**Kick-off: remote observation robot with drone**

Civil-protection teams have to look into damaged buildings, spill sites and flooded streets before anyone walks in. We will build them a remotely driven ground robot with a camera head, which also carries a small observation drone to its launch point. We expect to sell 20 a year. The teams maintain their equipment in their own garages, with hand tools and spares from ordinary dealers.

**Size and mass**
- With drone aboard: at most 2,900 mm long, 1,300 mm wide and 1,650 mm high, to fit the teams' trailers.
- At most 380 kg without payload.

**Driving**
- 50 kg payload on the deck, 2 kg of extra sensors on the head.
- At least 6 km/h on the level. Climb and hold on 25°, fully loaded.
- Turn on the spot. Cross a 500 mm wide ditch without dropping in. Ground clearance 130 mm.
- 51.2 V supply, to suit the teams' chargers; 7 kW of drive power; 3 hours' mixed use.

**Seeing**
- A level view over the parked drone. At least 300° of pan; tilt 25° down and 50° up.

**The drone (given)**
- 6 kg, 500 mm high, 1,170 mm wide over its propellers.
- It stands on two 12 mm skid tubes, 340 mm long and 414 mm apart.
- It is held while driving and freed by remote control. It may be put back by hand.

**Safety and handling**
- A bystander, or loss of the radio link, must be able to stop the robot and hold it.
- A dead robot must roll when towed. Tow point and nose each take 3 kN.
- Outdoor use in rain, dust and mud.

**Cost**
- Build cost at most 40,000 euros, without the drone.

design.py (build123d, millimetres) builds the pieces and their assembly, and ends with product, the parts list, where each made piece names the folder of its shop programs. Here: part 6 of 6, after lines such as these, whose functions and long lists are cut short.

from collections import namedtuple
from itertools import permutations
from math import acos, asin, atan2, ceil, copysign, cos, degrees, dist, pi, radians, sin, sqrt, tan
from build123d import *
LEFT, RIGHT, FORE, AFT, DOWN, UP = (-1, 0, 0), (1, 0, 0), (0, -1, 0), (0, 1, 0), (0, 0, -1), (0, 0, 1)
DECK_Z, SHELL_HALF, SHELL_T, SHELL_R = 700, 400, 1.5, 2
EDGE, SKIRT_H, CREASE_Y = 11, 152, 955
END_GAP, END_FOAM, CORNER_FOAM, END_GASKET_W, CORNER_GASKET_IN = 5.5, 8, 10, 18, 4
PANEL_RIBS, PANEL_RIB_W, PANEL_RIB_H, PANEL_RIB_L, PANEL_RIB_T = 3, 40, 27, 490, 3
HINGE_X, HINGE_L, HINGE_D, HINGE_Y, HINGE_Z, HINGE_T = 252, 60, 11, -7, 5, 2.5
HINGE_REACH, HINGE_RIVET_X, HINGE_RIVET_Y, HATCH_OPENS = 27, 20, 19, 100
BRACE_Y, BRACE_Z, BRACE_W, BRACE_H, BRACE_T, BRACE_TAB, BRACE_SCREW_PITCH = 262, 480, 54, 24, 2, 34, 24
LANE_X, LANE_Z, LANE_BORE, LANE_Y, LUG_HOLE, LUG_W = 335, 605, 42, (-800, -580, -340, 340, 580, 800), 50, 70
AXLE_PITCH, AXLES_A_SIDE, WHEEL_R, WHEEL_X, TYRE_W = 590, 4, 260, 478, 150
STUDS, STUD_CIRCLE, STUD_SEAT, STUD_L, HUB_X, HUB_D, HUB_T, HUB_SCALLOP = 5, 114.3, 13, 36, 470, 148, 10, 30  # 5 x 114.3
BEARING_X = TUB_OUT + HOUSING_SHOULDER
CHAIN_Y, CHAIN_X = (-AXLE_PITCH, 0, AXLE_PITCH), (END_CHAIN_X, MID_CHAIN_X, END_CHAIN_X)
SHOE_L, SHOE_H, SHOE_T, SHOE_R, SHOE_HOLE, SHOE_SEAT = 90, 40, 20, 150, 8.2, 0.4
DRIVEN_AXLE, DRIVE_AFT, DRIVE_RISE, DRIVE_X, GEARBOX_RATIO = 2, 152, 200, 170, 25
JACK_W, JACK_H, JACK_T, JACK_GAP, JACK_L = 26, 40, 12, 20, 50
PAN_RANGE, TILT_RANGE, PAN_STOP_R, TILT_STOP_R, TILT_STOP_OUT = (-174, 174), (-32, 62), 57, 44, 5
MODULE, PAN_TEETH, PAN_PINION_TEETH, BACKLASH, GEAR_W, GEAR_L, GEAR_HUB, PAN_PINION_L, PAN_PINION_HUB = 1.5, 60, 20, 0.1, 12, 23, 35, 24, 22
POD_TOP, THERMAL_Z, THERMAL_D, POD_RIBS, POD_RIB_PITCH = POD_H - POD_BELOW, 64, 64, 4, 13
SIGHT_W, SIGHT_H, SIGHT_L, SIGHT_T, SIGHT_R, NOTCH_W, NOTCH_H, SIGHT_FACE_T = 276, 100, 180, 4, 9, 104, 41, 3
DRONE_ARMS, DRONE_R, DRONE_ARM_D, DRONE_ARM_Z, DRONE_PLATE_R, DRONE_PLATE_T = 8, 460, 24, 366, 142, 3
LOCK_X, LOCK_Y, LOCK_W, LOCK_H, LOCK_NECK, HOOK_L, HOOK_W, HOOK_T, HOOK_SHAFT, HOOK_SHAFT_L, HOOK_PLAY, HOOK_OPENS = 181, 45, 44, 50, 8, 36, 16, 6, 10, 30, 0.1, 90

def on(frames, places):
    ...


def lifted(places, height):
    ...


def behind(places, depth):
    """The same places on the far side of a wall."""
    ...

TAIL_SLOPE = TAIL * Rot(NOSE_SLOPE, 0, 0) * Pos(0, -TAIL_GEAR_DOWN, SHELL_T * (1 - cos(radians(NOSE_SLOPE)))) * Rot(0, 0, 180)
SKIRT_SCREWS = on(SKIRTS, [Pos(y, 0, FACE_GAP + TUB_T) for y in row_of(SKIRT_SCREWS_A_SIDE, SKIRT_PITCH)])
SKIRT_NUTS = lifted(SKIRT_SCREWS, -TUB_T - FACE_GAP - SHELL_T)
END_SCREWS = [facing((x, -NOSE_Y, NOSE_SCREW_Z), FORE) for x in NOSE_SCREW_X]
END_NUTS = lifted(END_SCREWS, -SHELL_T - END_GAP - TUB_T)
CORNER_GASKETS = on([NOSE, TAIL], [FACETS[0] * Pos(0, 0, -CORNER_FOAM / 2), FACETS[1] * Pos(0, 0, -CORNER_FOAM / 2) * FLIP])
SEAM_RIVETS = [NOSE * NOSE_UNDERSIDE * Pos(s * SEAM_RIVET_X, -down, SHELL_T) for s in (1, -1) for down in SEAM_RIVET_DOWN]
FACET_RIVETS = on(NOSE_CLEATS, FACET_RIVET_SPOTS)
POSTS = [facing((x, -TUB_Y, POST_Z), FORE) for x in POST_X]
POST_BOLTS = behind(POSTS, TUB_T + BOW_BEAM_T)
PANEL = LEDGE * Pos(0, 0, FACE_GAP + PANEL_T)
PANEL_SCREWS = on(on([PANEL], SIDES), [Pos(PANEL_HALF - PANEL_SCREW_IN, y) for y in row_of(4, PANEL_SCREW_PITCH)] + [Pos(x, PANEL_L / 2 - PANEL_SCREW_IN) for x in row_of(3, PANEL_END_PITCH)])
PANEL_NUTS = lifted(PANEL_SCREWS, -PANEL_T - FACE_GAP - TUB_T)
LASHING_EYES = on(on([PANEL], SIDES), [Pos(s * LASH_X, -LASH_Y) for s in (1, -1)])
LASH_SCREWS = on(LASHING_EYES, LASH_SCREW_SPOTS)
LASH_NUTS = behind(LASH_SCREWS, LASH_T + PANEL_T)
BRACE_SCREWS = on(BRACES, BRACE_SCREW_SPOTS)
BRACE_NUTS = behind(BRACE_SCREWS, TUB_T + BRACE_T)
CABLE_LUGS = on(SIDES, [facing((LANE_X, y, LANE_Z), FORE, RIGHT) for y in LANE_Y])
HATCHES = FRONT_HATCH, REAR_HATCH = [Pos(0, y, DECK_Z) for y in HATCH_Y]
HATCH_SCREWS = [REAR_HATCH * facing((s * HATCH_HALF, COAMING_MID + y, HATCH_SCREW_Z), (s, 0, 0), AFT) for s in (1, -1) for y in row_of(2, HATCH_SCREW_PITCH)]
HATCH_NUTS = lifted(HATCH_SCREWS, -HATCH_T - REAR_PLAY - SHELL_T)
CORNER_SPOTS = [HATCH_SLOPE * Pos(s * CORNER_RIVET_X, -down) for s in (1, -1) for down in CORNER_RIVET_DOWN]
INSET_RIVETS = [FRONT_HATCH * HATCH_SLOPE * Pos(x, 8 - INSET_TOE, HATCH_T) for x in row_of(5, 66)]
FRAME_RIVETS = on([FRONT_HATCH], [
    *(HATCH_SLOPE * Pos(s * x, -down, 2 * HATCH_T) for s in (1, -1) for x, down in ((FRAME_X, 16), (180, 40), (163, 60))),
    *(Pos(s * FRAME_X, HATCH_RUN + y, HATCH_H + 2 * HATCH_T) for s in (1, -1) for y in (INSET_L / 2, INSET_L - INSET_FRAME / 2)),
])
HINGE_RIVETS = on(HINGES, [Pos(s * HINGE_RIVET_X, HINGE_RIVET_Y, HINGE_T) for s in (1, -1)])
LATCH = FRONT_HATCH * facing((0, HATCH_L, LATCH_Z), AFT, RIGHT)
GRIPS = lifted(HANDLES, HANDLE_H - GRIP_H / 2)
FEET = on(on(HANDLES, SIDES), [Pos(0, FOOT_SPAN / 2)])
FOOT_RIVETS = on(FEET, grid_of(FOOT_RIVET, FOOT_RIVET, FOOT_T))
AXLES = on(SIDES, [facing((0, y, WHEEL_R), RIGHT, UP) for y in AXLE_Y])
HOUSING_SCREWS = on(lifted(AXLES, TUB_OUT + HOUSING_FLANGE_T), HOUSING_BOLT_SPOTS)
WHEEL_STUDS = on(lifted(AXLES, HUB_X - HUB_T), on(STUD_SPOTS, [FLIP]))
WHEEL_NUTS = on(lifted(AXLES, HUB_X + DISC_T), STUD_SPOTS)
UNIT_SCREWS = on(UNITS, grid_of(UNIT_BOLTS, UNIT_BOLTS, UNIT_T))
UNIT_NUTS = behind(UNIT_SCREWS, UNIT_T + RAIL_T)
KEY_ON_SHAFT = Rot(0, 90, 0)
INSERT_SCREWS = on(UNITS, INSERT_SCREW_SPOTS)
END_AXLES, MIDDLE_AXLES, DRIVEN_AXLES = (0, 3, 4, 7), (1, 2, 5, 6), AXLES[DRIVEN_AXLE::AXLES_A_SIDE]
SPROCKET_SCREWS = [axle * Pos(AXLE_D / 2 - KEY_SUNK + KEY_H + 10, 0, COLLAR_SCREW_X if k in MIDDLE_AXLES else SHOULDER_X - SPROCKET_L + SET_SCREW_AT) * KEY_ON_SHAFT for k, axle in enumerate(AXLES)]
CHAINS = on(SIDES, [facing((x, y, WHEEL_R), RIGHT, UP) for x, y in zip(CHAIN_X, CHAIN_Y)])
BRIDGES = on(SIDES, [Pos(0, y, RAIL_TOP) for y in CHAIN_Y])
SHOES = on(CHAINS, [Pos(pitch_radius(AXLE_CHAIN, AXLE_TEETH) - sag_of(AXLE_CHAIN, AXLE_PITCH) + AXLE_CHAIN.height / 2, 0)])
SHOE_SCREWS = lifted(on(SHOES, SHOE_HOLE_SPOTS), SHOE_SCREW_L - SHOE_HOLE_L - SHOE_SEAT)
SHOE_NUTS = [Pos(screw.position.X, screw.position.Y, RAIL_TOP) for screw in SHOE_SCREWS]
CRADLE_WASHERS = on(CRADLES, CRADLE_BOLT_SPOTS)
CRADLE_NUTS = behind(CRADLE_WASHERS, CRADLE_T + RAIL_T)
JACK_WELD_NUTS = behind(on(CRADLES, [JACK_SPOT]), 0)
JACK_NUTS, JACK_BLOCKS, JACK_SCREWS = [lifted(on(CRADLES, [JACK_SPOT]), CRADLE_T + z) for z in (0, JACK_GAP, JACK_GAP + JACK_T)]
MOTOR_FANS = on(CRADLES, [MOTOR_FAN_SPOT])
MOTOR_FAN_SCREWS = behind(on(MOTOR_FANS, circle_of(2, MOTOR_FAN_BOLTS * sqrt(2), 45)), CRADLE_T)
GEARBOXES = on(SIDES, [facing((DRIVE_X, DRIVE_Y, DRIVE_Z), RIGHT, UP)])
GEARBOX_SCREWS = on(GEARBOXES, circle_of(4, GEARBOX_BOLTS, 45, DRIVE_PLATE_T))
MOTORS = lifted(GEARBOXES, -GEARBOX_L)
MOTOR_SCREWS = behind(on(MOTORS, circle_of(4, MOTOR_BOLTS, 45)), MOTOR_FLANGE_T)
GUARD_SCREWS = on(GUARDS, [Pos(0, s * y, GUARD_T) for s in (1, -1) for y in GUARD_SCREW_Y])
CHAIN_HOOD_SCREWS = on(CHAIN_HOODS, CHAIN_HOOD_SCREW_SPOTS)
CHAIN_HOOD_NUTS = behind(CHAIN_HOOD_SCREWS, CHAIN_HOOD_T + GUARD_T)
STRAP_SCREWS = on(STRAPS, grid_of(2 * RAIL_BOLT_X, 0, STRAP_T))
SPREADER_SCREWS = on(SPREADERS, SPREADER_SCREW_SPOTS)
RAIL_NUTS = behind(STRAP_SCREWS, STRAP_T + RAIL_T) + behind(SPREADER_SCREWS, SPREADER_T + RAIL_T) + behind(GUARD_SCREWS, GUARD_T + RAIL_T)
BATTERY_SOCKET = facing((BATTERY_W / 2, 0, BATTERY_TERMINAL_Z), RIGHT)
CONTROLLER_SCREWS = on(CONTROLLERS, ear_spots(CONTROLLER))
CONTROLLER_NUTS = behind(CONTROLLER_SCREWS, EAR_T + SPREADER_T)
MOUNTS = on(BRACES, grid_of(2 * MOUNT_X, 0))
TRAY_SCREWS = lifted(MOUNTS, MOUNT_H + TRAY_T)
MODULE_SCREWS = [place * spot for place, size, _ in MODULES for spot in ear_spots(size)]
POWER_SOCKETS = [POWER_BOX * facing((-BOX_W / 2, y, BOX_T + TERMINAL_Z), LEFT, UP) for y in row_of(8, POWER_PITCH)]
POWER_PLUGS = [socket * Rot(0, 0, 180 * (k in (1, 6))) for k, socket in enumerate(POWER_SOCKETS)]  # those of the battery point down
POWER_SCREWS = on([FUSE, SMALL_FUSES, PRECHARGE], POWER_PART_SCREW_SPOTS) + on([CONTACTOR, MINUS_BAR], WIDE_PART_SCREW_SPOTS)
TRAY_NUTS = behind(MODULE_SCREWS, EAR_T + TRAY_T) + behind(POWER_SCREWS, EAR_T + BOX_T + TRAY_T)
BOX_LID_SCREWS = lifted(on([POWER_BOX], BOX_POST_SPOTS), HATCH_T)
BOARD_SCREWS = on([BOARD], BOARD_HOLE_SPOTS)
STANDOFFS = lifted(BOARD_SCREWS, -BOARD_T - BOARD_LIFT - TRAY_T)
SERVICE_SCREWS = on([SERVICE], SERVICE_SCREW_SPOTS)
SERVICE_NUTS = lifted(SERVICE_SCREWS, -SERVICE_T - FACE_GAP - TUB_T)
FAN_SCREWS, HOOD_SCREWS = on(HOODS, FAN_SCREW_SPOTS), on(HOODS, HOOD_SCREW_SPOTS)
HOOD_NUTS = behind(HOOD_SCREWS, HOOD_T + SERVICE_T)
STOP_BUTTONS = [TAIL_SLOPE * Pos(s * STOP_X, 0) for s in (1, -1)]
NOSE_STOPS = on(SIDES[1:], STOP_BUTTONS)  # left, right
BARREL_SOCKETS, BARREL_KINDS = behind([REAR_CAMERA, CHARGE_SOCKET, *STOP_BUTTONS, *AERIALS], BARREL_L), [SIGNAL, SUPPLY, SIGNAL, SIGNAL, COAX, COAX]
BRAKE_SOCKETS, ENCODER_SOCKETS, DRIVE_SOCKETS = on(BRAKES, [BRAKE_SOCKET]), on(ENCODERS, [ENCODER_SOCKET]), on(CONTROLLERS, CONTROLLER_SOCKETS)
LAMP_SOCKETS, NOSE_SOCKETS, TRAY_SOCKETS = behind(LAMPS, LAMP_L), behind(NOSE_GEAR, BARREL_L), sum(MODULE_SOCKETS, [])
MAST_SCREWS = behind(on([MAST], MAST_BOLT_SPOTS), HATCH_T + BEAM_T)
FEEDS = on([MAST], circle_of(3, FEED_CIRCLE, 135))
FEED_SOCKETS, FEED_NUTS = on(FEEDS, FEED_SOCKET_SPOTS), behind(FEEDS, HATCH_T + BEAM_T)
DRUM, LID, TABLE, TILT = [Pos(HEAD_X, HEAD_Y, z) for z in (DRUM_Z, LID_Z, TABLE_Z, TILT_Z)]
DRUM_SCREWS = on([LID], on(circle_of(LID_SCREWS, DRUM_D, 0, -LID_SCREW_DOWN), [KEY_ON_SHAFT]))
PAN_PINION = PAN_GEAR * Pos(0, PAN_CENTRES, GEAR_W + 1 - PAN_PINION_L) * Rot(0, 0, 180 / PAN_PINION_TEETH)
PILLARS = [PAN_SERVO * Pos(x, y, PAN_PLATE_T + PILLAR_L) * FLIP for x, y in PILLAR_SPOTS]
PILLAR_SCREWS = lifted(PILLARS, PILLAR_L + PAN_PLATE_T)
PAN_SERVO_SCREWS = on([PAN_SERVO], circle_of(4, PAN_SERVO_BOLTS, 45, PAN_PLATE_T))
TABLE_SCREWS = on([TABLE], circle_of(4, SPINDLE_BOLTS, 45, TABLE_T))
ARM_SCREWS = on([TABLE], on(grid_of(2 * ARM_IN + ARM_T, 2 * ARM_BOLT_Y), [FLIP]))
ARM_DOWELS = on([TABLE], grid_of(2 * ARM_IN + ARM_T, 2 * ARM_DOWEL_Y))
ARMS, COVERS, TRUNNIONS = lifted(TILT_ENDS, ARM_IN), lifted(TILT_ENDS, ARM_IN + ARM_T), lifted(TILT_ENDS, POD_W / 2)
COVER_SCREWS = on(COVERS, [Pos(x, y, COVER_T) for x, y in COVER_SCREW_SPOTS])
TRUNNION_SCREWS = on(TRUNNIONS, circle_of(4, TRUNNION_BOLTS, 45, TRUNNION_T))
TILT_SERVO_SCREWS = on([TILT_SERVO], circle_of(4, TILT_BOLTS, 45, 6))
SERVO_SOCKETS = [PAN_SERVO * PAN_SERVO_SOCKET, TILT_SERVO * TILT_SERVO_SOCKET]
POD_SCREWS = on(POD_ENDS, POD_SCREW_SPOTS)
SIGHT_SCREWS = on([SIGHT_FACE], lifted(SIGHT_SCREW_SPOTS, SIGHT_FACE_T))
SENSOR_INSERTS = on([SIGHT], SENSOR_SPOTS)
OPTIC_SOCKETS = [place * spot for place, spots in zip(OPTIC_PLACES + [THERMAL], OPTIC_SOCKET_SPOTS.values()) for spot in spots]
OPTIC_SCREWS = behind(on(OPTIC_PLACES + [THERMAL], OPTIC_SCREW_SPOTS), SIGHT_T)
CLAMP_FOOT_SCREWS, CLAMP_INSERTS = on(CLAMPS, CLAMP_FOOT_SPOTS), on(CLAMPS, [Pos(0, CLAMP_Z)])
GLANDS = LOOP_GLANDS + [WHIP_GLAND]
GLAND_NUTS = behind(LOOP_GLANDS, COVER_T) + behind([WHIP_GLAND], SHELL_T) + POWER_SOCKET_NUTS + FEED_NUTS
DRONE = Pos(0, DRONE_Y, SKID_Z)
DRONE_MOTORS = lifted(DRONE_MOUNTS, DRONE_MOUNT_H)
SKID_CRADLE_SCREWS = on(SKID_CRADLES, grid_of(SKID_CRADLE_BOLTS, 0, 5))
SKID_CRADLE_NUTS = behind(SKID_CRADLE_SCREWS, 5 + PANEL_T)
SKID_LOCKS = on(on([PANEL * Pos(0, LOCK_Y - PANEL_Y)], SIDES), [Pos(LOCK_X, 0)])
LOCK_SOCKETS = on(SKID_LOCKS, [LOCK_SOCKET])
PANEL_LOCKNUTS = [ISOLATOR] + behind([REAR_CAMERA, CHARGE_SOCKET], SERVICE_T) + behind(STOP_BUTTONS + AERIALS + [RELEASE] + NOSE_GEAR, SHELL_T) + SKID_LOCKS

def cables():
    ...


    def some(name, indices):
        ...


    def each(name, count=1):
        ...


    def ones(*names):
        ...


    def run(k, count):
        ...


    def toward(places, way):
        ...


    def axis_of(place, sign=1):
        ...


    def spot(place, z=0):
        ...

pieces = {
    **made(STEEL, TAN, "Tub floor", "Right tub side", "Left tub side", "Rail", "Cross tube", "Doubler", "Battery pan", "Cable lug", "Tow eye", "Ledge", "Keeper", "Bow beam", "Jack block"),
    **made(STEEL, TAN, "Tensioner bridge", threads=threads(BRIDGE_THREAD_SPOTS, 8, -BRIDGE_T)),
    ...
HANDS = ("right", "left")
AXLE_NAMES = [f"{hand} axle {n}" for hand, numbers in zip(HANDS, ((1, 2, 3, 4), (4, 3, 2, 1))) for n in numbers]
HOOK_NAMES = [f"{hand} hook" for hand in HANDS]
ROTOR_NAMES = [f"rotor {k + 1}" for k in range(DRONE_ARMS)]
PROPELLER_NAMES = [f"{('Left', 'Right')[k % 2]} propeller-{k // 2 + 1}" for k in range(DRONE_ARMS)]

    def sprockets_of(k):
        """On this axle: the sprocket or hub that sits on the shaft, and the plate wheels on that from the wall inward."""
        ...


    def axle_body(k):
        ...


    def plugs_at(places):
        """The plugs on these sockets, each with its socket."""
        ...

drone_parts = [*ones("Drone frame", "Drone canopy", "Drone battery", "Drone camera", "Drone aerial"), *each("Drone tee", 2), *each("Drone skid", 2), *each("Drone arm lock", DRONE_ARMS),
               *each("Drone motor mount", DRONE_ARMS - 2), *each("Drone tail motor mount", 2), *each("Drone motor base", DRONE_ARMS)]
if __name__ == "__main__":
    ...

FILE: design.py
    bodies = {
        "hull": ones("Tub floor", "Deck"),
        **{name: axle_body(k) for k, name in enumerate(AXLE_NAMES)},
        **{f"{hand} gearbox": [f"{part}-{k + 1}" for part in ("Gearbox output", "Gearbox key", "Drive sprocket", "Drive sprocket screw")] for k, hand in enumerate(HANDS)},
        **{f"{hand} motor": [f"Motor rotor-{k + 1}", f"Gearbox input-{k + 1}"] for k, hand in enumerate(HANDS)},
        "pan": [*ones("Spindle", "Spindle grommet", "Arm grommet", "Pan key", "Pan gear", "Head circlip", "Turntable", "Left arm", "Right arm", "Left cover", "Right cover", "Servo ring", "Tilt servo"), "Gland-2", "Gland nut-2",
                *each("Head bearing inner ring", 2), *some("Head bearing outer ring", (2, 3)), *each("Turntable screw", 4), *each("Arm screw", 4), *each("Cover screw", 6), *each("Tilt servo screw", 4),
                *some("Stop pin", (1, 3, 4)), *each("Arm dowel", len(ARM_DOWELS)), *plugs_at(SERVO_SOCKETS[1:])],
        "pan pinion": ones("Pan pinion", "Pinion screw", "Pan servo shaft"),
        "tilt": [*ones("Pod", "Pod bezel", "Pod back", "Thermal camera", "Sight housing", "Sight face", "Zoom camera", "Wide camera", "Rangefinder", "Tilt servo shaft", "Gland", "Gland nut"),
                 *each("Trunnion", 2), *each("Trunnion screw", 8), *some("Head bearing inner ring", (2, 3)), *some("Head circlip", (1, 2)), *each("Pod screw", 8), *each("Sight clamp", 2),
                 *each("Clamp foot screw", 4), *each("Clamp insert", 2), *each("Sensor insert", len(SENSOR_INSERTS)), *each("Clamp screw", 2), *each("Sight screw", 8), *each("Camera screw", 8), "Stop pin-3", *plugs_at(OPTIC_SOCKETS)],
        "hatch": [*ones("Front hatch", "Hatch inset", "Inset frame", "Right hinge leaf", "Left hinge leaf", "Latch body", "Latch nut"), *each("Inset rivet", len(INSET_RIVETS)),
                  *each("Frame rivet", len(FRAME_RIVETS)), *each("Rivet", 4), *each("Grip", 2), *each("Handle leg", 4), *each("Handle foot", 4), *each("Foot rivet", 16)],
        "latch": ones("Latch knob", "Latch cam"),
        **{name: [f"Skid hook-{k + 1}"] for k, name in enumerate(HOOK_NAMES)},
        "drone": drone_parts,
        **{name: [f"Drone motor bell-{k + 1}", PROPELLER_NAMES[k]] for k, name in enumerate(ROTOR_NAMES)},
    }

    # Joins
    def joined(how, copies, hosts):
        """The copies in equal shares to the hosts."""
        return [[copy, hosts[k * len(hosts) // len(copies)], how] for k, copy in enumerate(copies)]

    def to_sides(how, name, places, hosts, way=RIGHT):
        return [[f"{name}-{k + 1}", hosts[k not in toward(places, way)], how] for k in range(len(places))]

    TUB_SIDES, TUB_RAILS, FLOOR, SHELL = ones("Right tub side", "Left tub side"), each("Rail", 2), ones("Tub floor"), ones("Deck")
    NOSE_CORNERS = ones("Right nose corner", "Left nose corner")
    SKIRT_HOSTS = ["Deck-1" if abs(nut.position.Y) < CREASE_Y else "Tail-1" if nut.position.Y > 0 else NOSE_CORNERS[nut.position.X < 0] for nut in SKIRT_NUTS]
    COUNT = len(AXLES)
    # Screws without a lock nut go in with thread locker, which also seals those through the hull; the mast's foot and the hatch inset are bedded in liquid gasket;
    # stop pins and dowels go in with retaining compound; seams within a folded piece are welded. None of these is listed
    joins = [
        *joined("weld", TUB_SIDES + TUB_RAILS + each("Cross tube", 2) + each("Drain nut", 2) + ones("Battery pan", "Bow beam"), FLOOR),
        *joined("weld", TUB_SIDES, ones("Bow beam")), *joined("weld", each("Jack block", 2), TUB_RAILS), *joined("weld", each("Panel rib", PANEL_RIBS), ones("Deck panel")),
        *[[tube, rail, "weld"] for tube in each("Cross tube", 2) for rail in TUB_RAILS],
        *joined("weld", each("Doubler", COUNT), TUB_SIDES), *joined("weld", each("Cable lug", len(CABLE_LUGS)), TUB_SIDES), *joined("weld", each("Tow eye", 2), TUB_SIDES),
        *joined("weld", ones("Bumper") + each("Bumper post", len(POSTS)), ones("Bumper back")),
        *joined("weld", each("Tensioner bridge", len(BRIDGES)), TUB_RAILS), *joined("weld", each("Tensioner bridge", len(BRIDGES)), TUB_SIDES),
        *joined("weld", each("Unit nut", len(UNIT_NUTS)), TUB_RAILS), *joined("weld", each("Jack weld nut", 2), each("Cradle", 2)),
        *[[wheel, sprockets_of(k)[0], "weld"] for k in MIDDLE_AXLES for wheel in sprockets_of(k)[1]],
        *joined("weld", each("Seam strip", 2), NOSE_CORNERS), *joined("weld", NOSE_CORNERS, ones("Nose")),
        *joined("weld", NOSE_CORNERS + ones("Nose", "Tail", "Ledge") + each("Front coaming", 2) + each("Rear coaming", 2), SHELL), ["Keeper-1", "Front coaming-1", "weld"],
        *joined("weld", each("Handle leg", len(FEET)), each("Grip", len(GRIPS))), *joined("weld", each("Handle leg", len(FEET)), each("Handle foot", len(FEET))),
        *joined("weld", each("Hub", COUNT), each("Axle", COUNT)), *joined("weld", each("Drive plate", 2), each("Cradle", 2)),
        *joined("weld", ones("Mast foot", "Drum floor"), ones("Mast")), ["Drum-1", "Drum floor-1", "weld"], ["Mast beam-1", "Rear hatch-1", "weld"],
        *joined("press", each("Skirt nut", len(SKIRT_NUTS)), SKIRT_HOSTS), *joined("press", each("End nut", len(END_NUTS)) + each("Service nut", len(SERVICE_NUTS)), FLOOR),
        *to_sides("press", "Rail nut", RAIL_NUTS, TUB_RAILS), *to_sides("weld", "Cradle nut", CRADLE_NUTS, TUB_RAILS),
        *to_sides("press", "Brace nut", BRACE_NUTS + MOUNTS, each("Brace", 2), AFT), *joined("press", each("Panel nut", len(PANEL_NUTS)), ones("Ledge")),
        *[[nut, f"Rear coaming-{2 - k % 2}", "press"] for k, nut in enumerate(each("Hatch nut", len(HATCH_NUTS)))],
        *joined("press", each("Controller nut", len(CONTROLLER_NUTS)), each("Heat spreader", 2)), *joined("press", each("Skid cradle nut", len(SKID_CRADLE_NUTS)) + each("Lashing nut", len(LASH_NUTS)), ones("Deck panel")),
        *joined("press", each("Tray nut", len(TRAY_NUTS)) + each("Standoff", len(STANDOFFS)), ones("Tray")), *joined("press", each("Hood nut", len(HOOD_NUTS)), ones("Service panel")),
        *joined("press", each("Clamp insert", 2) + each("Sensor insert", len(SENSOR_INSERTS)), ones("Sight housing")),  # knurled and melted in
        *joined("press", each("Wheel stud", len(WHEEL_STUDS)), each("Hub", COUNT)), *joined("press", each("Axle seal", COUNT), each("Bearing housing", COUNT)), ["Pan seal-1", "Drum lid-1", "press"],
        ["Spindle grommet-1", "Spindle-1", "press"], ["Arm grommet-1", "Right arm-1", "press"], *joined("press", each("Chain hood nut", len(CHAIN_HOOD_NUTS)), each("Drive guard", 2)),
        *joined("press", each("Axle bearing inner ring", COUNT), each("Axle", COUNT)), *joined("press", each("Wear ring", COUNT), each("Axle", COUNT)),
        *joined("press", each("Stop pin", 5), ones("Drum lid", "Turntable", "Pod", "Left arm", "Left arm")), *joined("press", each("Arm dowel", len(ARM_DOWELS)), ones("Turntable")),
        *joined("press", each("Head bearing inner ring", 4), ["Spindle-1", "Spindle-1", "Trunnion-1", "Trunnion-2"]),
        *joined("glue", each("Skirt gasket", 2) + ones("Front gasket", "Rear gasket"), SHELL), ["Battery mat-1", "Battery pan-1", "glue"], ["Service gasket-1", "Service panel-1", "glue"],
        *joined("glue", ones("Nose gasket", "Tail gasket"), ones("Nose", "Tail")), *joined("glue", each("Corner gasket", len(CORNER_GASKETS)), NOSE_CORNERS + ones("Tail", "Tail")), ["Panel gasket-1", "Ledge-1", "glue"],
        *joined("glue", each("Strap pad", 2), each("Battery strap", 2)), *joined("glue", each("Fan filter", 2), ones("Service panel")),  # the filters are self-adhesive at the rim and peel off
        ["Whip aerial-1", "Deck-1", "magnet"], ["Radio control-1", "Deck panel-1", "rests"],
    ]

    # Joints
    def hinge(name, place, on_body="hull", axis=RIGHT, **more):
        return {"name": name, "type": "hinge", "on": on_body, "moves": name, "at": spot(place), "axis": list(axis), **more}

    joints = [
        *[hinge(name, place) for name, place in zip(AXLE_NAMES, lifted(AXLES, BEARING_X))],
        *[hinge(f"{hand} {part}", place) for part, places in (("gearbox", GEARBOXES), ("motor", MOTORS)) for hand, place in zip(HANDS, places)],
        hinge("pan", LID, axis=UP, range=list(PAN_RANGE)), hinge("pan pinion", PAN_PINION, axis=UP), hinge("tilt", TILT, "pan", LEFT, range=list(TILT_RANGE)),
        hinge("hatch", FRONT_HATCH * Pos(0, HINGE_Y, HINGE_Z), range=[0, HATCH_OPENS], after={"latch": 90}, holds_by=["Right hinge leaf-1", "Hinge base-1"]),
        hinge("latch", LATCH, "hatch", AFT, range=[0, 90], holds_by=["Latch knob-1", "Latch body-1"]),
        *[hinge(name, place, axis=way, range=[0, HOOK_OPENS]) for name, place, way in zip(HOOK_NAMES, SKID_LOCKS, (UP, DOWN))],
        # The drone flies off freely, simplified. The vehicle board opens the hooks only while the head is parked, at pan and tilt 0, and holds it so until the drone is clear
        {"name": "drone", "type": "slide", "on": "hull", "moves": "drone", "at": spot(DRONE), "axis": list(UP), "range": [0, 600], "loose": True, "after": dict.fromkeys(HOOK_NAMES, HOOK_OPENS)},
        *[hinge(name, place, "drone", UP) for name, place in zip(ROTOR_NAMES, DRONE_MOTORS)],
    ]

    def side_couples(s):
        axle, hand = AXLE_NAMES[s * AXLES_A_SIDE:], HANDS[s]
        def sprocket(k, lane):
            hub, wheels = sprockets_of(s * AXLES_A_SIDE + k)
            return wheels[lane] if wheels else hub
        chains = [(0, 1, 0, 0), (1, 2, 1, 1), (2, 2, 3, 0)]  # chain, driving axle, driven axle, lane
        return [
            *[{"follows": axle[b], "drive": axle[a], "between": [sprocket(b, lane), sprocket(a, lane)], "belt": f"Axle chain-{s * len(CHAIN_Y) + n + 1}"} for n, a, b, lane in chains],
            {"follows": f"{hand} gearbox", "drive": axle[DRIVEN_AXLE], "between": [f"Drive sprocket-{s + 1}", f"Driven sprocket-{s + 1}"], "belt": f"Drive chain-{s + 1}"},
            {"follows": f"{hand} motor", "drive": f"{hand} gearbox", "ratio": GEARBOX_RATIO, "between": [f"Gearbox input-{s + 1}", f"Gearbox output-{s + 1}"], "unit": True},
        ]

    stops = [*[{"joint": "pan", "at": end, "between": each("Stop pin", 2)} for end in PAN_RANGE],
             *[{"joint": "tilt", "at": end, "between": some("Stop pin", (2, 3 + k))} for k, end in enumerate(TILT_RANGE)]]

    drives = [
        *[{"joint": AXLE_NAMES[s * AXLES_A_SIDE + DRIVEN_AXLE], "by": [f"Motor stator-{s + 1}", f"Motor rotor-{s + 1}"], "rated": 410, "peak": 600, "speed": 432, "brake": True} for s in (0, 1)],
        # The servos of pan and tilt keep 2 degrees off their stop pins
        {"joint": "pan", "by": ones("Pan servo", "Pan servo shaft"), "rated": 6, "peak": 15, "speed": 60, "brake": True},
        {"joint": "tilt", "by": ones("Tilt servo", "Tilt servo shaft"), "rated": 10, "peak": 20, "speed": 40, "brake": True},
        *[{"joint": name, "by": [f"Skid lock-{k + 1}", f"Skid hook-{k + 1}"], "rated": 0.5, "peak": 1.2, "speed": 90, "brake": True} for k, name in enumerate(HOOK_NAMES)],
        *[{"joint": name, "by": [f"Drone motor base-{k + 1}", f"Drone motor bell-{k + 1}"], "rated": 0.3, "peak": 0.6, "speed": 42000} for k, name in enumerate(ROTOR_NAMES)],
    ]

    # Order of assembly
    def put(copies, way=None, travel=40):
        copies = [copies] if isinstance(copies, str) else copies
        return {"put": copies, "from": list(way), "travel": travel} if way else {"put": copies}

    def fit(name, places, travel=30, only=None, drop=0):
        """Each copy comes in along its own axis, after a drop into the tub."""
        ways = {}
        for k in range(len(places)) if only is None else only:
            ways.setdefault(tuple(axis_of(places[k])), []).append(f"{name}-{k + 1}")
        return [{"put": copies, "path": [[travel * v for v in way], [0, 0, drop]]} if drop else put(copies, way, travel) for way, copies in ways.items()]

    def group(name, steps):
        return {"group": name, "steps": steps}

    def plug_in(places):
        ways = {}
        for copy, place in plugs_at(places).items():
            ways.setdefault(tuple(axis_of(place)), []).append(copy)
        return [put(copies, way, 20) for way, copies in ways.items()]

    def by_path(copies, *moves):
        return {"put": copies, "path": [list(move) for move in moves]}

    def with_skirt_nuts(host):
        return group(host, [put(host), *fit("Skirt nut", SKIRT_NUTS, 10, [k for k, other in enumerate(SKIRT_HOSTS) if other == host])])

    def rivets(name, places, only=None):
        return fit(name, places, 12, only)

    def bearing(name, k):
        return [f"{name} inner ring-{k + 1}", f"{name} outer ring-{k + 1}"]

    def side_steps(s):
        way, back = (RIGHT, LEFT)[s], (LEFT, RIGHT)[s]
        return [
            group(f"{HANDS[s]} rail", [
                put(TUB_RAILS[s]), *fit("Rail nut", RAIL_NUTS, 10, toward(RAIL_NUTS, way)), *fit("Cradle nut", CRADLE_NUTS, 10, toward(CRADLE_NUTS, way)),
                *fit("Unit nut", UNIT_NUTS, 10, toward(UNIT_NUTS, way)), put(f"Jack block-{s + 1}", UP)]),
            group(f"{HANDS[s]} side", [
                put(TUB_SIDES[s]), put(some("Doubler", run(s, AXLES_A_SIDE)), back),
                put(some("Cable lug", run(s, len(LANE_Y))), UP, 150), put(f"Tow eye-{s + 1}", way)]),
        ]

    def axle_steps(k):
        """One hand holds the sprockets between rail and wall while the other pushes the axle in; the flange unit is screwed down last, where the axle puts it."""
        n, outward, inward, (hub, wheels) = k + 1, axis_of(AXLES[k]), axis_of(AXLES[k], -1), sprockets_of(k)
        welded = [group(f"sprockets {n}", [put(hub), put(wheels[0], outward), *[put(wheel, inward, 70) for wheel in wheels[1:]]])] if wheels else []
        return [
            group(f"housing {n}", [
                put(f"Bearing housing-{n}"), put(bearing("Axle bearing", k), outward, 50), put(f"Housing circlip-{n}", outward), put(f"Axle seal-{n}", outward, 20), put(f"Housing ring-{n}", inward, 10)]),
            group(f"axle {n}", [
                put(f"Axle-{n}"), put(f"Hub-{n}", outward), *fit("Wheel stud", WHEEL_STUDS, 50, run(k, STUDS)), put(f"Wear ring-{n}", inward, 240), put(f"@housing {n}", inward, 260),
                put(f"Axle circlip-{n}", inward, 200), put(f"Axle key-{n}", UP)]),
            *welded, put(f"@sprockets {n}" if wheels else hub, UP, 400), put(f"@axle {n}", outward, 300), *fit("Housing screw", HOUSING_SCREWS, 30, run(k, STUDS)),
            put([f"Flange unit-{n}", f"Unit insert-{n}"], inward, 60), *fit("Unit screw", UNIT_SCREWS, 70, run(k, 4), drop=400),
            *fit("Sprocket screw", SPROCKET_SCREWS, 250, [k]), *fit("Insert screw", INSERT_SCREWS, 20, run(k, 2), drop=400),
        ]

    def drive_steps(s):
        n, outward, inward = s + 1, axis_of(GEARBOXES[s]), axis_of(GEARBOXES[s], -1)
        return [
            group(f"{HANDS[s]} gearing", [
                put([f"Gearbox {part}-{n}" for part in ("case", "output", "input")]), put([f"Motor {part}-{n}" for part in ("stator", "rotor", "brake", "encoder")], inward, 70),
                *fit("Motor screw", MOTOR_SCREWS, 250, run(s, 4))]),
            group(f"{HANDS[s]} drive", [
                put(f"Cradle-{n}"), put(f"Drive plate-{n}", UP, 150), *fit("Jack weld nut", JACK_WELD_NUTS, 10, [s]), *fit("Motor fan", MOTOR_FANS, 10, [s]),
                *fit("Motor fan screw", MOTOR_FAN_SCREWS, 30, run(s, 2)), by_path([f"@{HANDS[s]} gearing"], Vector(inward) * 90, (0, 0, 200)),
                *fit("Gearbox screw", GEARBOX_SCREWS, 25, run(s, 4)), put(f"Gearbox key-{n}", UP), put(f"Drive sprocket-{n}", outward, 80), put(f"Drive sprocket screw-{n}", UP, 15)]),
            put(f"@{HANDS[s]} drive", UP, 350), *fit("Cradle washer", CRADLE_WASHERS, 300, run(s, 4)), *fit("Cradle screw", CRADLE_WASHERS, 300, run(s, 4)),
            put(f"Jack nut-{n}", UP, 350), *fit("Jack screw", JACK_SCREWS, JACK_L + 5, [s], drop=350),
        ]

    def shoe_steps(k):
        return [group(f"shoe {k + 1}", [put(f"Tensioner shoe-{k + 1}"), put(some("Shoe nut", run(k, 2)), RIGHT, SHOE_T)]), by_path([f"@shoe {k + 1}"], (0, 0, 2), (0, 75, 0), (0, 0, 300))]

    def handle_steps(k):
        return [group(f"handle {k + 1}", [put(f"Grip-{k + 1}"), *[put(f"Handle leg-{m + 1}", DOWN) for m in run(k, 2)], put(some("Handle foot", run(k, 2)), DOWN)])]

    def handles_on(hatch):
        return [*[put(f"@handle {k + 1}", UP) for k in run(hatch, 2)], *rivets("Foot rivet", FOOT_RIVETS, run(hatch, 16))]

    SHORT_RIVETS, RIVETS = HINGE_RIVETS + on([REAR_HATCH], CORNER_SPOTS), on([FRONT_HATCH], CORNER_SPOTS)
    tub_steps = [
        put("Tub floor-1"), *fit("End nut", END_NUTS, 10), *fit("Service nut", SERVICE_NUTS, 10), put(each("Drain nut", 2), DOWN), put(each("Cross tube", 2) + ones("Battery pan"), UP, 500), put("Bow beam-1", AFT, 80),
        *side_steps(0), *side_steps(1), put("@right rail", UP, 500), put("@left rail", UP, 500), put("@right side", RIGHT), put("@left side", LEFT),
        put(each("Tensioner bridge", len(BRIDGES)), UP, 300),
        *fit("Grommet", CABLE_LUGS, 20), put(each("Drain plug", 2), DOWN),
        group("bumper", [put("Bumper back-1"), put("Bumper-1", FORE), put(each("Bumper post", len(POSTS)), AFT)]), put("@bumper", FORE), *fit("Bumper bolt", POST_BOLTS, 60),
    ]
    electric_steps = [
        put("Battery mat-1", UP, 500), put("Battery-1", UP, 500), *plug_in([BATTERY_SOCKET]),
        *[group(f"strap {n}", [put(f"Battery strap-{n}"), put(f"Strap pad-{n}", DOWN, 80)]) for n in (1, 2)], put(["@strap 1"], UP, 300), put(["@strap 2"], UP, 300), *fit("Strap screw", STRAP_SCREWS),
        *[step for s in (0, 1) for step in (
            group(f"controller {s + 1}", [put(f"Heat spreader-{s + 1}"), *fit("Controller nut", CONTROLLER_NUTS, 10, run(s, 4)), put(f"Motor controller-{s + 1}", UP),
                                          *fit("Controller screw", CONTROLLER_SCREWS, 20, run(s, 4))]),
            put(f"@controller {s + 1}", UP, 300),
            group(f"brace {s + 1}", [put(f"Brace-{s + 1}"), *fit("Brace nut", BRACE_NUTS + behind(MOUNTS, BRACE_T), 10, toward(BRACE_NUTS + MOUNTS, (AFT, FORE)[s]))]),
            put(f"@brace {s + 1}", UP, 200))],
        *fit("Spreader screw", SPREADER_SCREWS), *fit("Brace screw", BRACE_SCREWS), *fit("Tray mount", MOUNTS), *plug_in(DRIVE_SOCKETS + BRAKE_SOCKETS + ENCODER_SOCKETS),
        group("tray", [
            put("Tray-1"), put(each("Tray nut", len(TRAY_NUTS)), DOWN, 20), put(each("Standoff", len(STANDOFFS)), DOWN, 20),
            put(ones("Converter 24 V", "Converter 12 V", "Safety relay", "Radio modem", "Video computer", "Navigation unit", "Power box", "Vehicle board"), UP), *fit("Module screw", MODULE_SCREWS),
            *fit("Board screw", BOARD_SCREWS), *fit("Power socket", POWER_SOCKETS, 40), *fit("Gland nut", GLAND_NUTS, 30, range(len(GLANDS), len(GLANDS) + len(POWER_SOCKETS)), drop=100),
            by_path(ones("Main fuse", "Contactor", "Minus bar"), (6, 0, 0), (0, 0, 100)), put(ones("Fuse block", "Precharge unit"), UP, 100), *fit("Power part screw", POWER_SCREWS, 100),
            put("Power box lid-1", UP), *fit("Lid screw", BOX_LID_SCREWS), *plug_in(TRAY_SOCKETS)]),
        put("@tray", UP, 200), *fit("Tray screw", TRAY_SCREWS), *fit("Power plug", POWER_PLUGS, 20, drop=150),
        group("service panel", [
            put("Service panel-1"), *fit("Hood nut", HOOD_NUTS, 10), put(each("Fan", 2) + ones("Service gasket"), FORE), *fit("Fan screw", FAN_SCREWS), put(each("Fan filter", 2), AFT), put(each("Fan hood", 2), AFT),
            *fit("Hood screw", HOOD_SCREWS, 50), put("Isolator-1", FORE), put(ones("Driving camera", "Charge socket"), AFT, 60), *fit("Barrel nut", PANEL_LOCKNUTS, 50, range(3)),
            put("Isolator key-1", AFT), *plug_in(BARREL_SOCKETS[:2])]),
    ]
    shell_steps = [
        *[step for k in range(len(GRIPS)) for step in handle_steps(k)],
        group("front hatch", [
            put("Front hatch-1"), put("Hatch inset-1", UP), put("Inset frame-1", UP), *rivets("Inset rivet", INSET_RIVETS), *rivets("Frame rivet", FRAME_RIVETS), *handles_on(0),
            put(["Hinge base-1", "Right hinge leaf-1"], DOWN, 100), put(["Hinge base-2", "Left hinge leaf-1"], DOWN, 100), *rivets("Rivet", RIVETS),
            put(ones("Latch body", "Latch knob"), AFT), put("Latch nut-1", FORE)]),
        *[group(f"rear coaming {2 - k}", [put(f"Rear coaming-{2 - k}"), *fit("Hatch nut", HATCH_NUTS, 10, (k, k + 2))]) for k in (0, 1)],
        group("ledge", [put("Ledge-1"), *fit("Panel nut", PANEL_NUTS, 10)]),
        *[with_skirt_nuts(host) for host in SHELL + NOSE_CORNERS + ones("Tail")],
        group("nose", [
            put("Nose-1"), put(f"@{NOSE_CORNERS[0]}", RIGHT), put(f"@{NOSE_CORNERS[1]}", LEFT), put(each("Seam strip", 2) + each("Nose cleat", 2), (0, 1, -0.5), 30),
            *rivets("Nose rivet", SEAM_RIVETS + FACET_RIVETS)]),
        group("shell", [
            put("@Deck-1"), put("@nose", FORE), put("@Tail-1", AFT), put("@ledge", DOWN, 200), put("Front coaming-1", UP), put("Front coaming-2", UP), put("@rear coaming 1", UP), put("@rear coaming 2", UP),
            put("Keeper-1", FORE), put(ones("Front gasket", "Rear gasket", "Panel gasket"), UP, 80), put(each("Skirt gasket", 2), DOWN, 80),
            *[put([f"{part}-{n}" for part in ("Lamp", "Lamp halo", "Lamp lens")], FORE, 80) for n in (1, 2)], put(each("Lamp nut", 2), AFT, 80),
            put("Driving camera-2", FORE, 60), *[put([f"Stop button-{k + 1}", f"Stop cap-{k + 1}"], axis_of(place), 60) for k, place in enumerate(STOP_BUTTONS + NOSE_STOPS)], put(ones("Satellite aerial", "Video aerial") + ["Gland-3"], axis_of(TAIL_SLOPE), 60),
            put(ones("Brake release", "Release key"), axis_of(TAIL_SLOPE), 60), *fit("Barrel nut", PANEL_LOCKNUTS, 50, range(3, len(PANEL_LOCKNUTS) - len(SKID_LOCKS))), *fit("Gland nut", GLAND_NUTS, 20, [2]), *plug_in(BARREL_SOCKETS[2:] + LAMP_SOCKETS + NOSE_SOCKETS),
            put("@front hatch", UP, 100), *rivets("Short rivet", SHORT_RIVETS, range(4)), by_path(ones("Latch cam"), (0, -15, 0), (0, 0, -300))]),
        # The shell comes down a little ahead of its place, clear of the standoffs in the bow; the foam at its ends is pushed in afterwards
        by_path(["@shell"], (0, -3, 0), (0, 0, 300)), *fit("End screw", END_SCREWS), *fit("Skirt screw", SKIRT_SCREWS),
        by_path(ones("Nose gasket"), (0, 0, -END_GASKET_W - 2), (2 * SHELL_HALF, 0, 0)), put("Tail gasket-1", DOWN, 30), put(each("Corner gasket", len(CORNER_GASKETS)), DOWN, 70),
        put("@service panel", AFT, 100), *fit("Service screw", SERVICE_SCREWS),
    ]
    panel_steps = [
        group("deck panel", [
            put("Deck panel-1"), put(each("Panel rib", PANEL_RIBS), DOWN), *fit("Skid cradle nut", SKID_CRADLE_NUTS, 10), put(each("Skid cradle", 4), UP), *fit("Skid cradle screw", SKID_CRADLE_SCREWS),
            *fit("Lashing nut", LASH_NUTS, 10), put(each("Lashing eye", len(LASHING_EYES)), UP), *fit("Lashing screw", LASH_SCREWS),
            put(each("Skid lock", 2), DOWN), *fit("Barrel nut", PANEL_LOCKNUTS, 20, range(len(PANEL_LOCKNUTS))[-len(SKID_LOCKS):]), *plug_in(LOCK_SOCKETS)]),
        put("@deck panel", UP, 100), *fit("Panel screw", PANEL_SCREWS),
    ]
    SIGHT_CAMERAS = ("Zoom camera", "Wide camera", "Rangefinder")
    head_steps = [
        *[group(name, [put(f"{name}-1"), *plug_in(plugged)]) for name, plugged in zip(SIGHT_CAMERAS, (OPTIC_SOCKETS[:1], OPTIC_SOCKETS[1:3], OPTIC_SOCKETS[4:6]))],
        group("sight", [
            put("Sight housing-1"), *fit("Clamp insert", CLAMP_INSERTS, 15), *fit("Sensor insert", SENSOR_INSERTS, 15), put("Gland-1", RIGHT), put("Gland nut-1", LEFT, 12), *[put(f"@{name}", FORE, 200) for name in SIGHT_CAMERAS],
            *fit("Camera screw", OPTIC_SCREWS, 20, range(6)), *plug_in(OPTIC_SOCKETS[3:4]), put("Sight face-1", FORE), *fit("Sight screw", SIGHT_SCREWS)]),
        group("pod back", [put("Pod back-1"), put("Thermal camera-1", FORE), *fit("Camera screw", OPTIC_SCREWS, 20, (6, 7)), *plug_in(OPTIC_SOCKETS[6:])]),
        group("pod", [
            put("Pod-1"), put("Stop pin-3", LEFT), *fit("Trunnion", TRUNNIONS), *fit("Trunnion screw", TRUNNION_SCREWS), put("@pod back", AFT, 240), put("Pod bezel-1", FORE), *fit("Pod screw", POD_SCREWS),
            put(each("Sight clamp", 2), UP), *fit("Clamp foot screw", CLAMP_FOOT_SCREWS), put("@sight", UP, 80), *fit("Clamp screw", CLAMP_INSERTS, 50)]),
        group("left arm", [put("Left arm-1"), put(bearing("Head bearing", 2), LEFT), put(some("Stop pin", (3, 4)), RIGHT)]),
        group("right arm", [put("Right arm-1"), put(bearing("Head bearing", 3), RIGHT)]),
        group("right cover", [put("Right cover-1"), put("Gland-2", RIGHT), put("Gland nut-2", LEFT, 80)]),
        group("turntable", [put("Turntable-1"), put(each("Arm dowel", len(ARM_DOWELS)), UP), put("Stop pin-2", DOWN), put("Spindle-1", DOWN), *fit("Turntable screw", TABLE_SCREWS), put("Spindle grommet-1", UP)]),
        group("lid", [
            put("Drum lid-1"), put(bearing("Head bearing", 1), UP, 80), put("Bearing spacer-1", UP, 80), put(bearing("Head bearing", 0), UP), put("Lid circlip-1", UP), put("Pan seal-1", UP),
            put("Lid ring-1", DOWN, 60), put("Stop pin-1", UP), *fit("Pillar", PILLARS)]),
        group("pan servo", [
            put("Pan plate-1"), put(ones("Pan servo", "Pan servo shaft"), DOWN), *fit("Pan servo screw", PAN_SERVO_SCREWS), put("Pan pinion-1", UP),
            put("Pinion screw-1", axis_of(PAN_PINION * KEY_ON_SHAFT), 10), *plug_in(SERVO_SOCKETS[:1])]),
        group("head", [
            put("@pod"), put("@left arm", LEFT), put("@right arm", RIGHT), put("Head circlip-2", LEFT), put("Head circlip-3", RIGHT), put("Servo ring-1", RIGHT),
            put(ones("Tilt servo", "Tilt servo shaft"), RIGHT), *fit("Tilt servo screw", TILT_SERVO_SCREWS), *plug_in(SERVO_SOCKETS[1:]), put("Left cover-1", LEFT), put("@right cover", RIGHT, 200),
            *fit("Cover screw", COVER_SCREWS, 80), put("Arm grommet-1", LEFT), put("@turntable", DOWN), *fit("Arm screw", ARM_SCREWS), put("@lid", DOWN, 120), put("Pan key-1", RIGHT, 8), put("Pan gear-1", DOWN, 60), put("Head circlip-1", DOWN),
            put("@pan servo", DOWN), *fit("Pillar screw", PILLAR_SCREWS)]),
        group("mast", [put("Mast foot-1"), put("Mast-1", UP), put("Drum floor-1", UP), put("Drum-1", UP)]),
        group("rear hatch", [
            put("Rear hatch-1"), put("Mast beam-1", DOWN, 100), put(each("Hatch cleat", 2), DOWN, 100), *rivets("Short rivet", SHORT_RIVETS, range(4, 8)), *handles_on(1),
            *fit("Feed-through", FEEDS), *fit("Gland nut", GLAND_NUTS, 60, range(len(GLAND_NUTS))[-len(FEEDS):]), *plug_in(FEED_SOCKETS),
            put("@mast", UP), *fit("Mast screw", MAST_SCREWS, 100), put("@head", UP, 200), *fit("Drum screw", DRUM_SCREWS)]),
        put("@rear hatch", UP, 60), *fit("Hatch screw", HATCH_SCREWS),
    ]
    order = [
        *tub_steps, *[step for k in range(COUNT) for step in axle_steps(k)], {"put": each("Axle chain", len(CHAINS)), "in_place": "wound"},
        *[step for k in range(len(SHOES)) for step in shoe_steps(k)], *fit("Tensioner nut", SHOE_NUTS, 300), *fit("Tensioner screw", SHOE_SCREWS, 300),
        *[group(f"drive guard {s + 1}", [put(f"Drive guard-{s + 1}"), *fit("Chain hood nut", CHAIN_HOOD_NUTS, 10, run(s, 2))]) for s in (0, 1)],
        put(each("Chain guard", 2), UP, 300), put("@drive guard 1", UP, 300), put("@drive guard 2", UP, 300), *fit("Guard screw", GUARD_SCREWS, 300),
        *drive_steps(0), *drive_steps(1), {"put": each("Drive chain", 2), "in_place": "wound"}, put(each("Chain hood", 2), UP, 300), *fit("Chain hood screw", CHAIN_HOOD_SCREWS, 300),
        *electric_steps, *shell_steps, *head_steps, *panel_steps,
        *[put([f"Rim-{k + 1}", f"Tyre-{k + 1}"], axis_of(AXLES[k]), 200) for k in range(COUNT)], *fit("Wheel nut", WHEEL_NUTS),
        put("Whip aerial-1", UP), put(ones("Radio control", "Radio control face"), UP), put(drone_parts + each("Drone motor bell", DRONE_ARMS) + PROPELLER_NAMES, UP, 600), put(each("Skid hook", 2), UP, 50),
    ]

    def spin(turns):
        return {name: 360 * turns * (-1) ** k for k, name in enumerate(ROTOR_NAMES)}

    product = {
        "name": "Qasem eight-wheeled ground robot", "yearly": 20,
        "pieces": pieces, "bodies": bodies, "joins": joins, "joints": joints, "stops": stops, "drives": drives, "order": order,
        "couples": [*side_couples(0), *side_couples(1), {"follows": "pan pinion", "drive": "pan", "ratio": -PAN_TEETH / PAN_PINION_TEETH, "between": ones("Pan pinion", "Pan gear")}],
        "rolls": {"along": list(FORE), "wheels": [[name, f"Tyre-{k + 1}"] for k, name in enumerate(AXLE_NAMES)]},  # it also turns, by running its sides at different speeds
        "tools": [{"on": "Sight housing-1", "at": spot(TILT, POD_TOP + SIGHT_H), "payload_kg": 2}, {"on": "Deck panel-1", "at": spot(PANEL), "payload_kg": 50}],
        "carries": [{"on": ["Deck panel-1"], "newtons": 500}],
        # The dowel holes are drilled and reamed with the arms screwed to the turntable, on a mandrel through both bearing seats
        "tolerances": {"together": [["Turntable", "Left arm"], ["Turntable", "Right arm"]]},

        # Rails. 51.2 V, 160 A with both drives at their rating, 250 A peak: battery, 200 A main fuse, isolator, contactor with the precharge resistor across it, both motor controllers;
        #   35 mm2 cables (d 12) in the left lane, each on a touch-proof plug at the power box. The fuse block is fed from the contactor's battery side, so it is live with the isolator.
        #   24 V, 10 A: fuse block, converter, vehicle board; from the board to safety relay, lamps (2 x 0.6 A) and four fans (1 A).
        #   Safe 24 V, 8 A: safety relay, vehicle board; from there to brakes (2 x 1 A), pan and tilt servos (2.5 A, 4 A peak) and skid locks (2 x 0.25 A).
        #   12 V, 10 A: fuse block, converter, video computer; from there to radio modem, navigation unit, driving cameras and the head's cameras.
        # Each motor: its controller, three 16 mm2 phases (d 9, 125 A peak). Each encoder: its controller. Each brake: a switched output of the vehicle board, or the release on the tail.
        # Controllers, battery, servos, locks and computer: CAN from the vehicle board; the signal cables (d 3 to 7) run in the right lane. Aerials: 50 ohm coaxial cable on TNC plugs.
        # The four stop buttons and the radio watchdog: the safety relay, which drops the contactor, the precharge relay and the safe 24 V, so every drive stops and every brake shuts.
        #   The contacts of the brake release lie in series with those of the right stop button, at its plug, so nothing drives while the brakes are held off.
        #   Those of the nose's stop buttons lie in series with those of the tail's left one, at the relay's plug.
        # The drone has its own battery and drivers.
        "cables": cables(),
        "show": [
            {"move": {"roll": 900}, "seconds": 2}, {"light": True, "seconds": 0.3}, {"move": {"pan": 120, "tilt": 45}, "seconds": 1.2}, {"move": {"pan": -100, "tilt": -20}, "seconds": 1.5},
            {"move": {"pan": 0, "tilt": 0}, "seconds": 1}, {"move": {**dict.fromkeys(HOOK_NAMES, HOOK_OPENS), **spin(2)}, "seconds": 1},
            {"move": {"drone": 550, **spin(8)}, "seconds": 1.5}, {"move": {"roll": 0, **spin(14)}, "seconds": 1.5},
        ],
        "spec": {
            "grams": 380000,
            "size": [2 * WHEEL_X + TYRE_W, None, None], "volts": 51.2, "watts": 7000, "run_hours": 3,
            "loads": [{"on": "Tow eye-1", "newtons": 3000, "way": list(AFT)}, {"on": "Bumper-1", "newtons": 3000, "way": list(AFT)}],
        },
    }
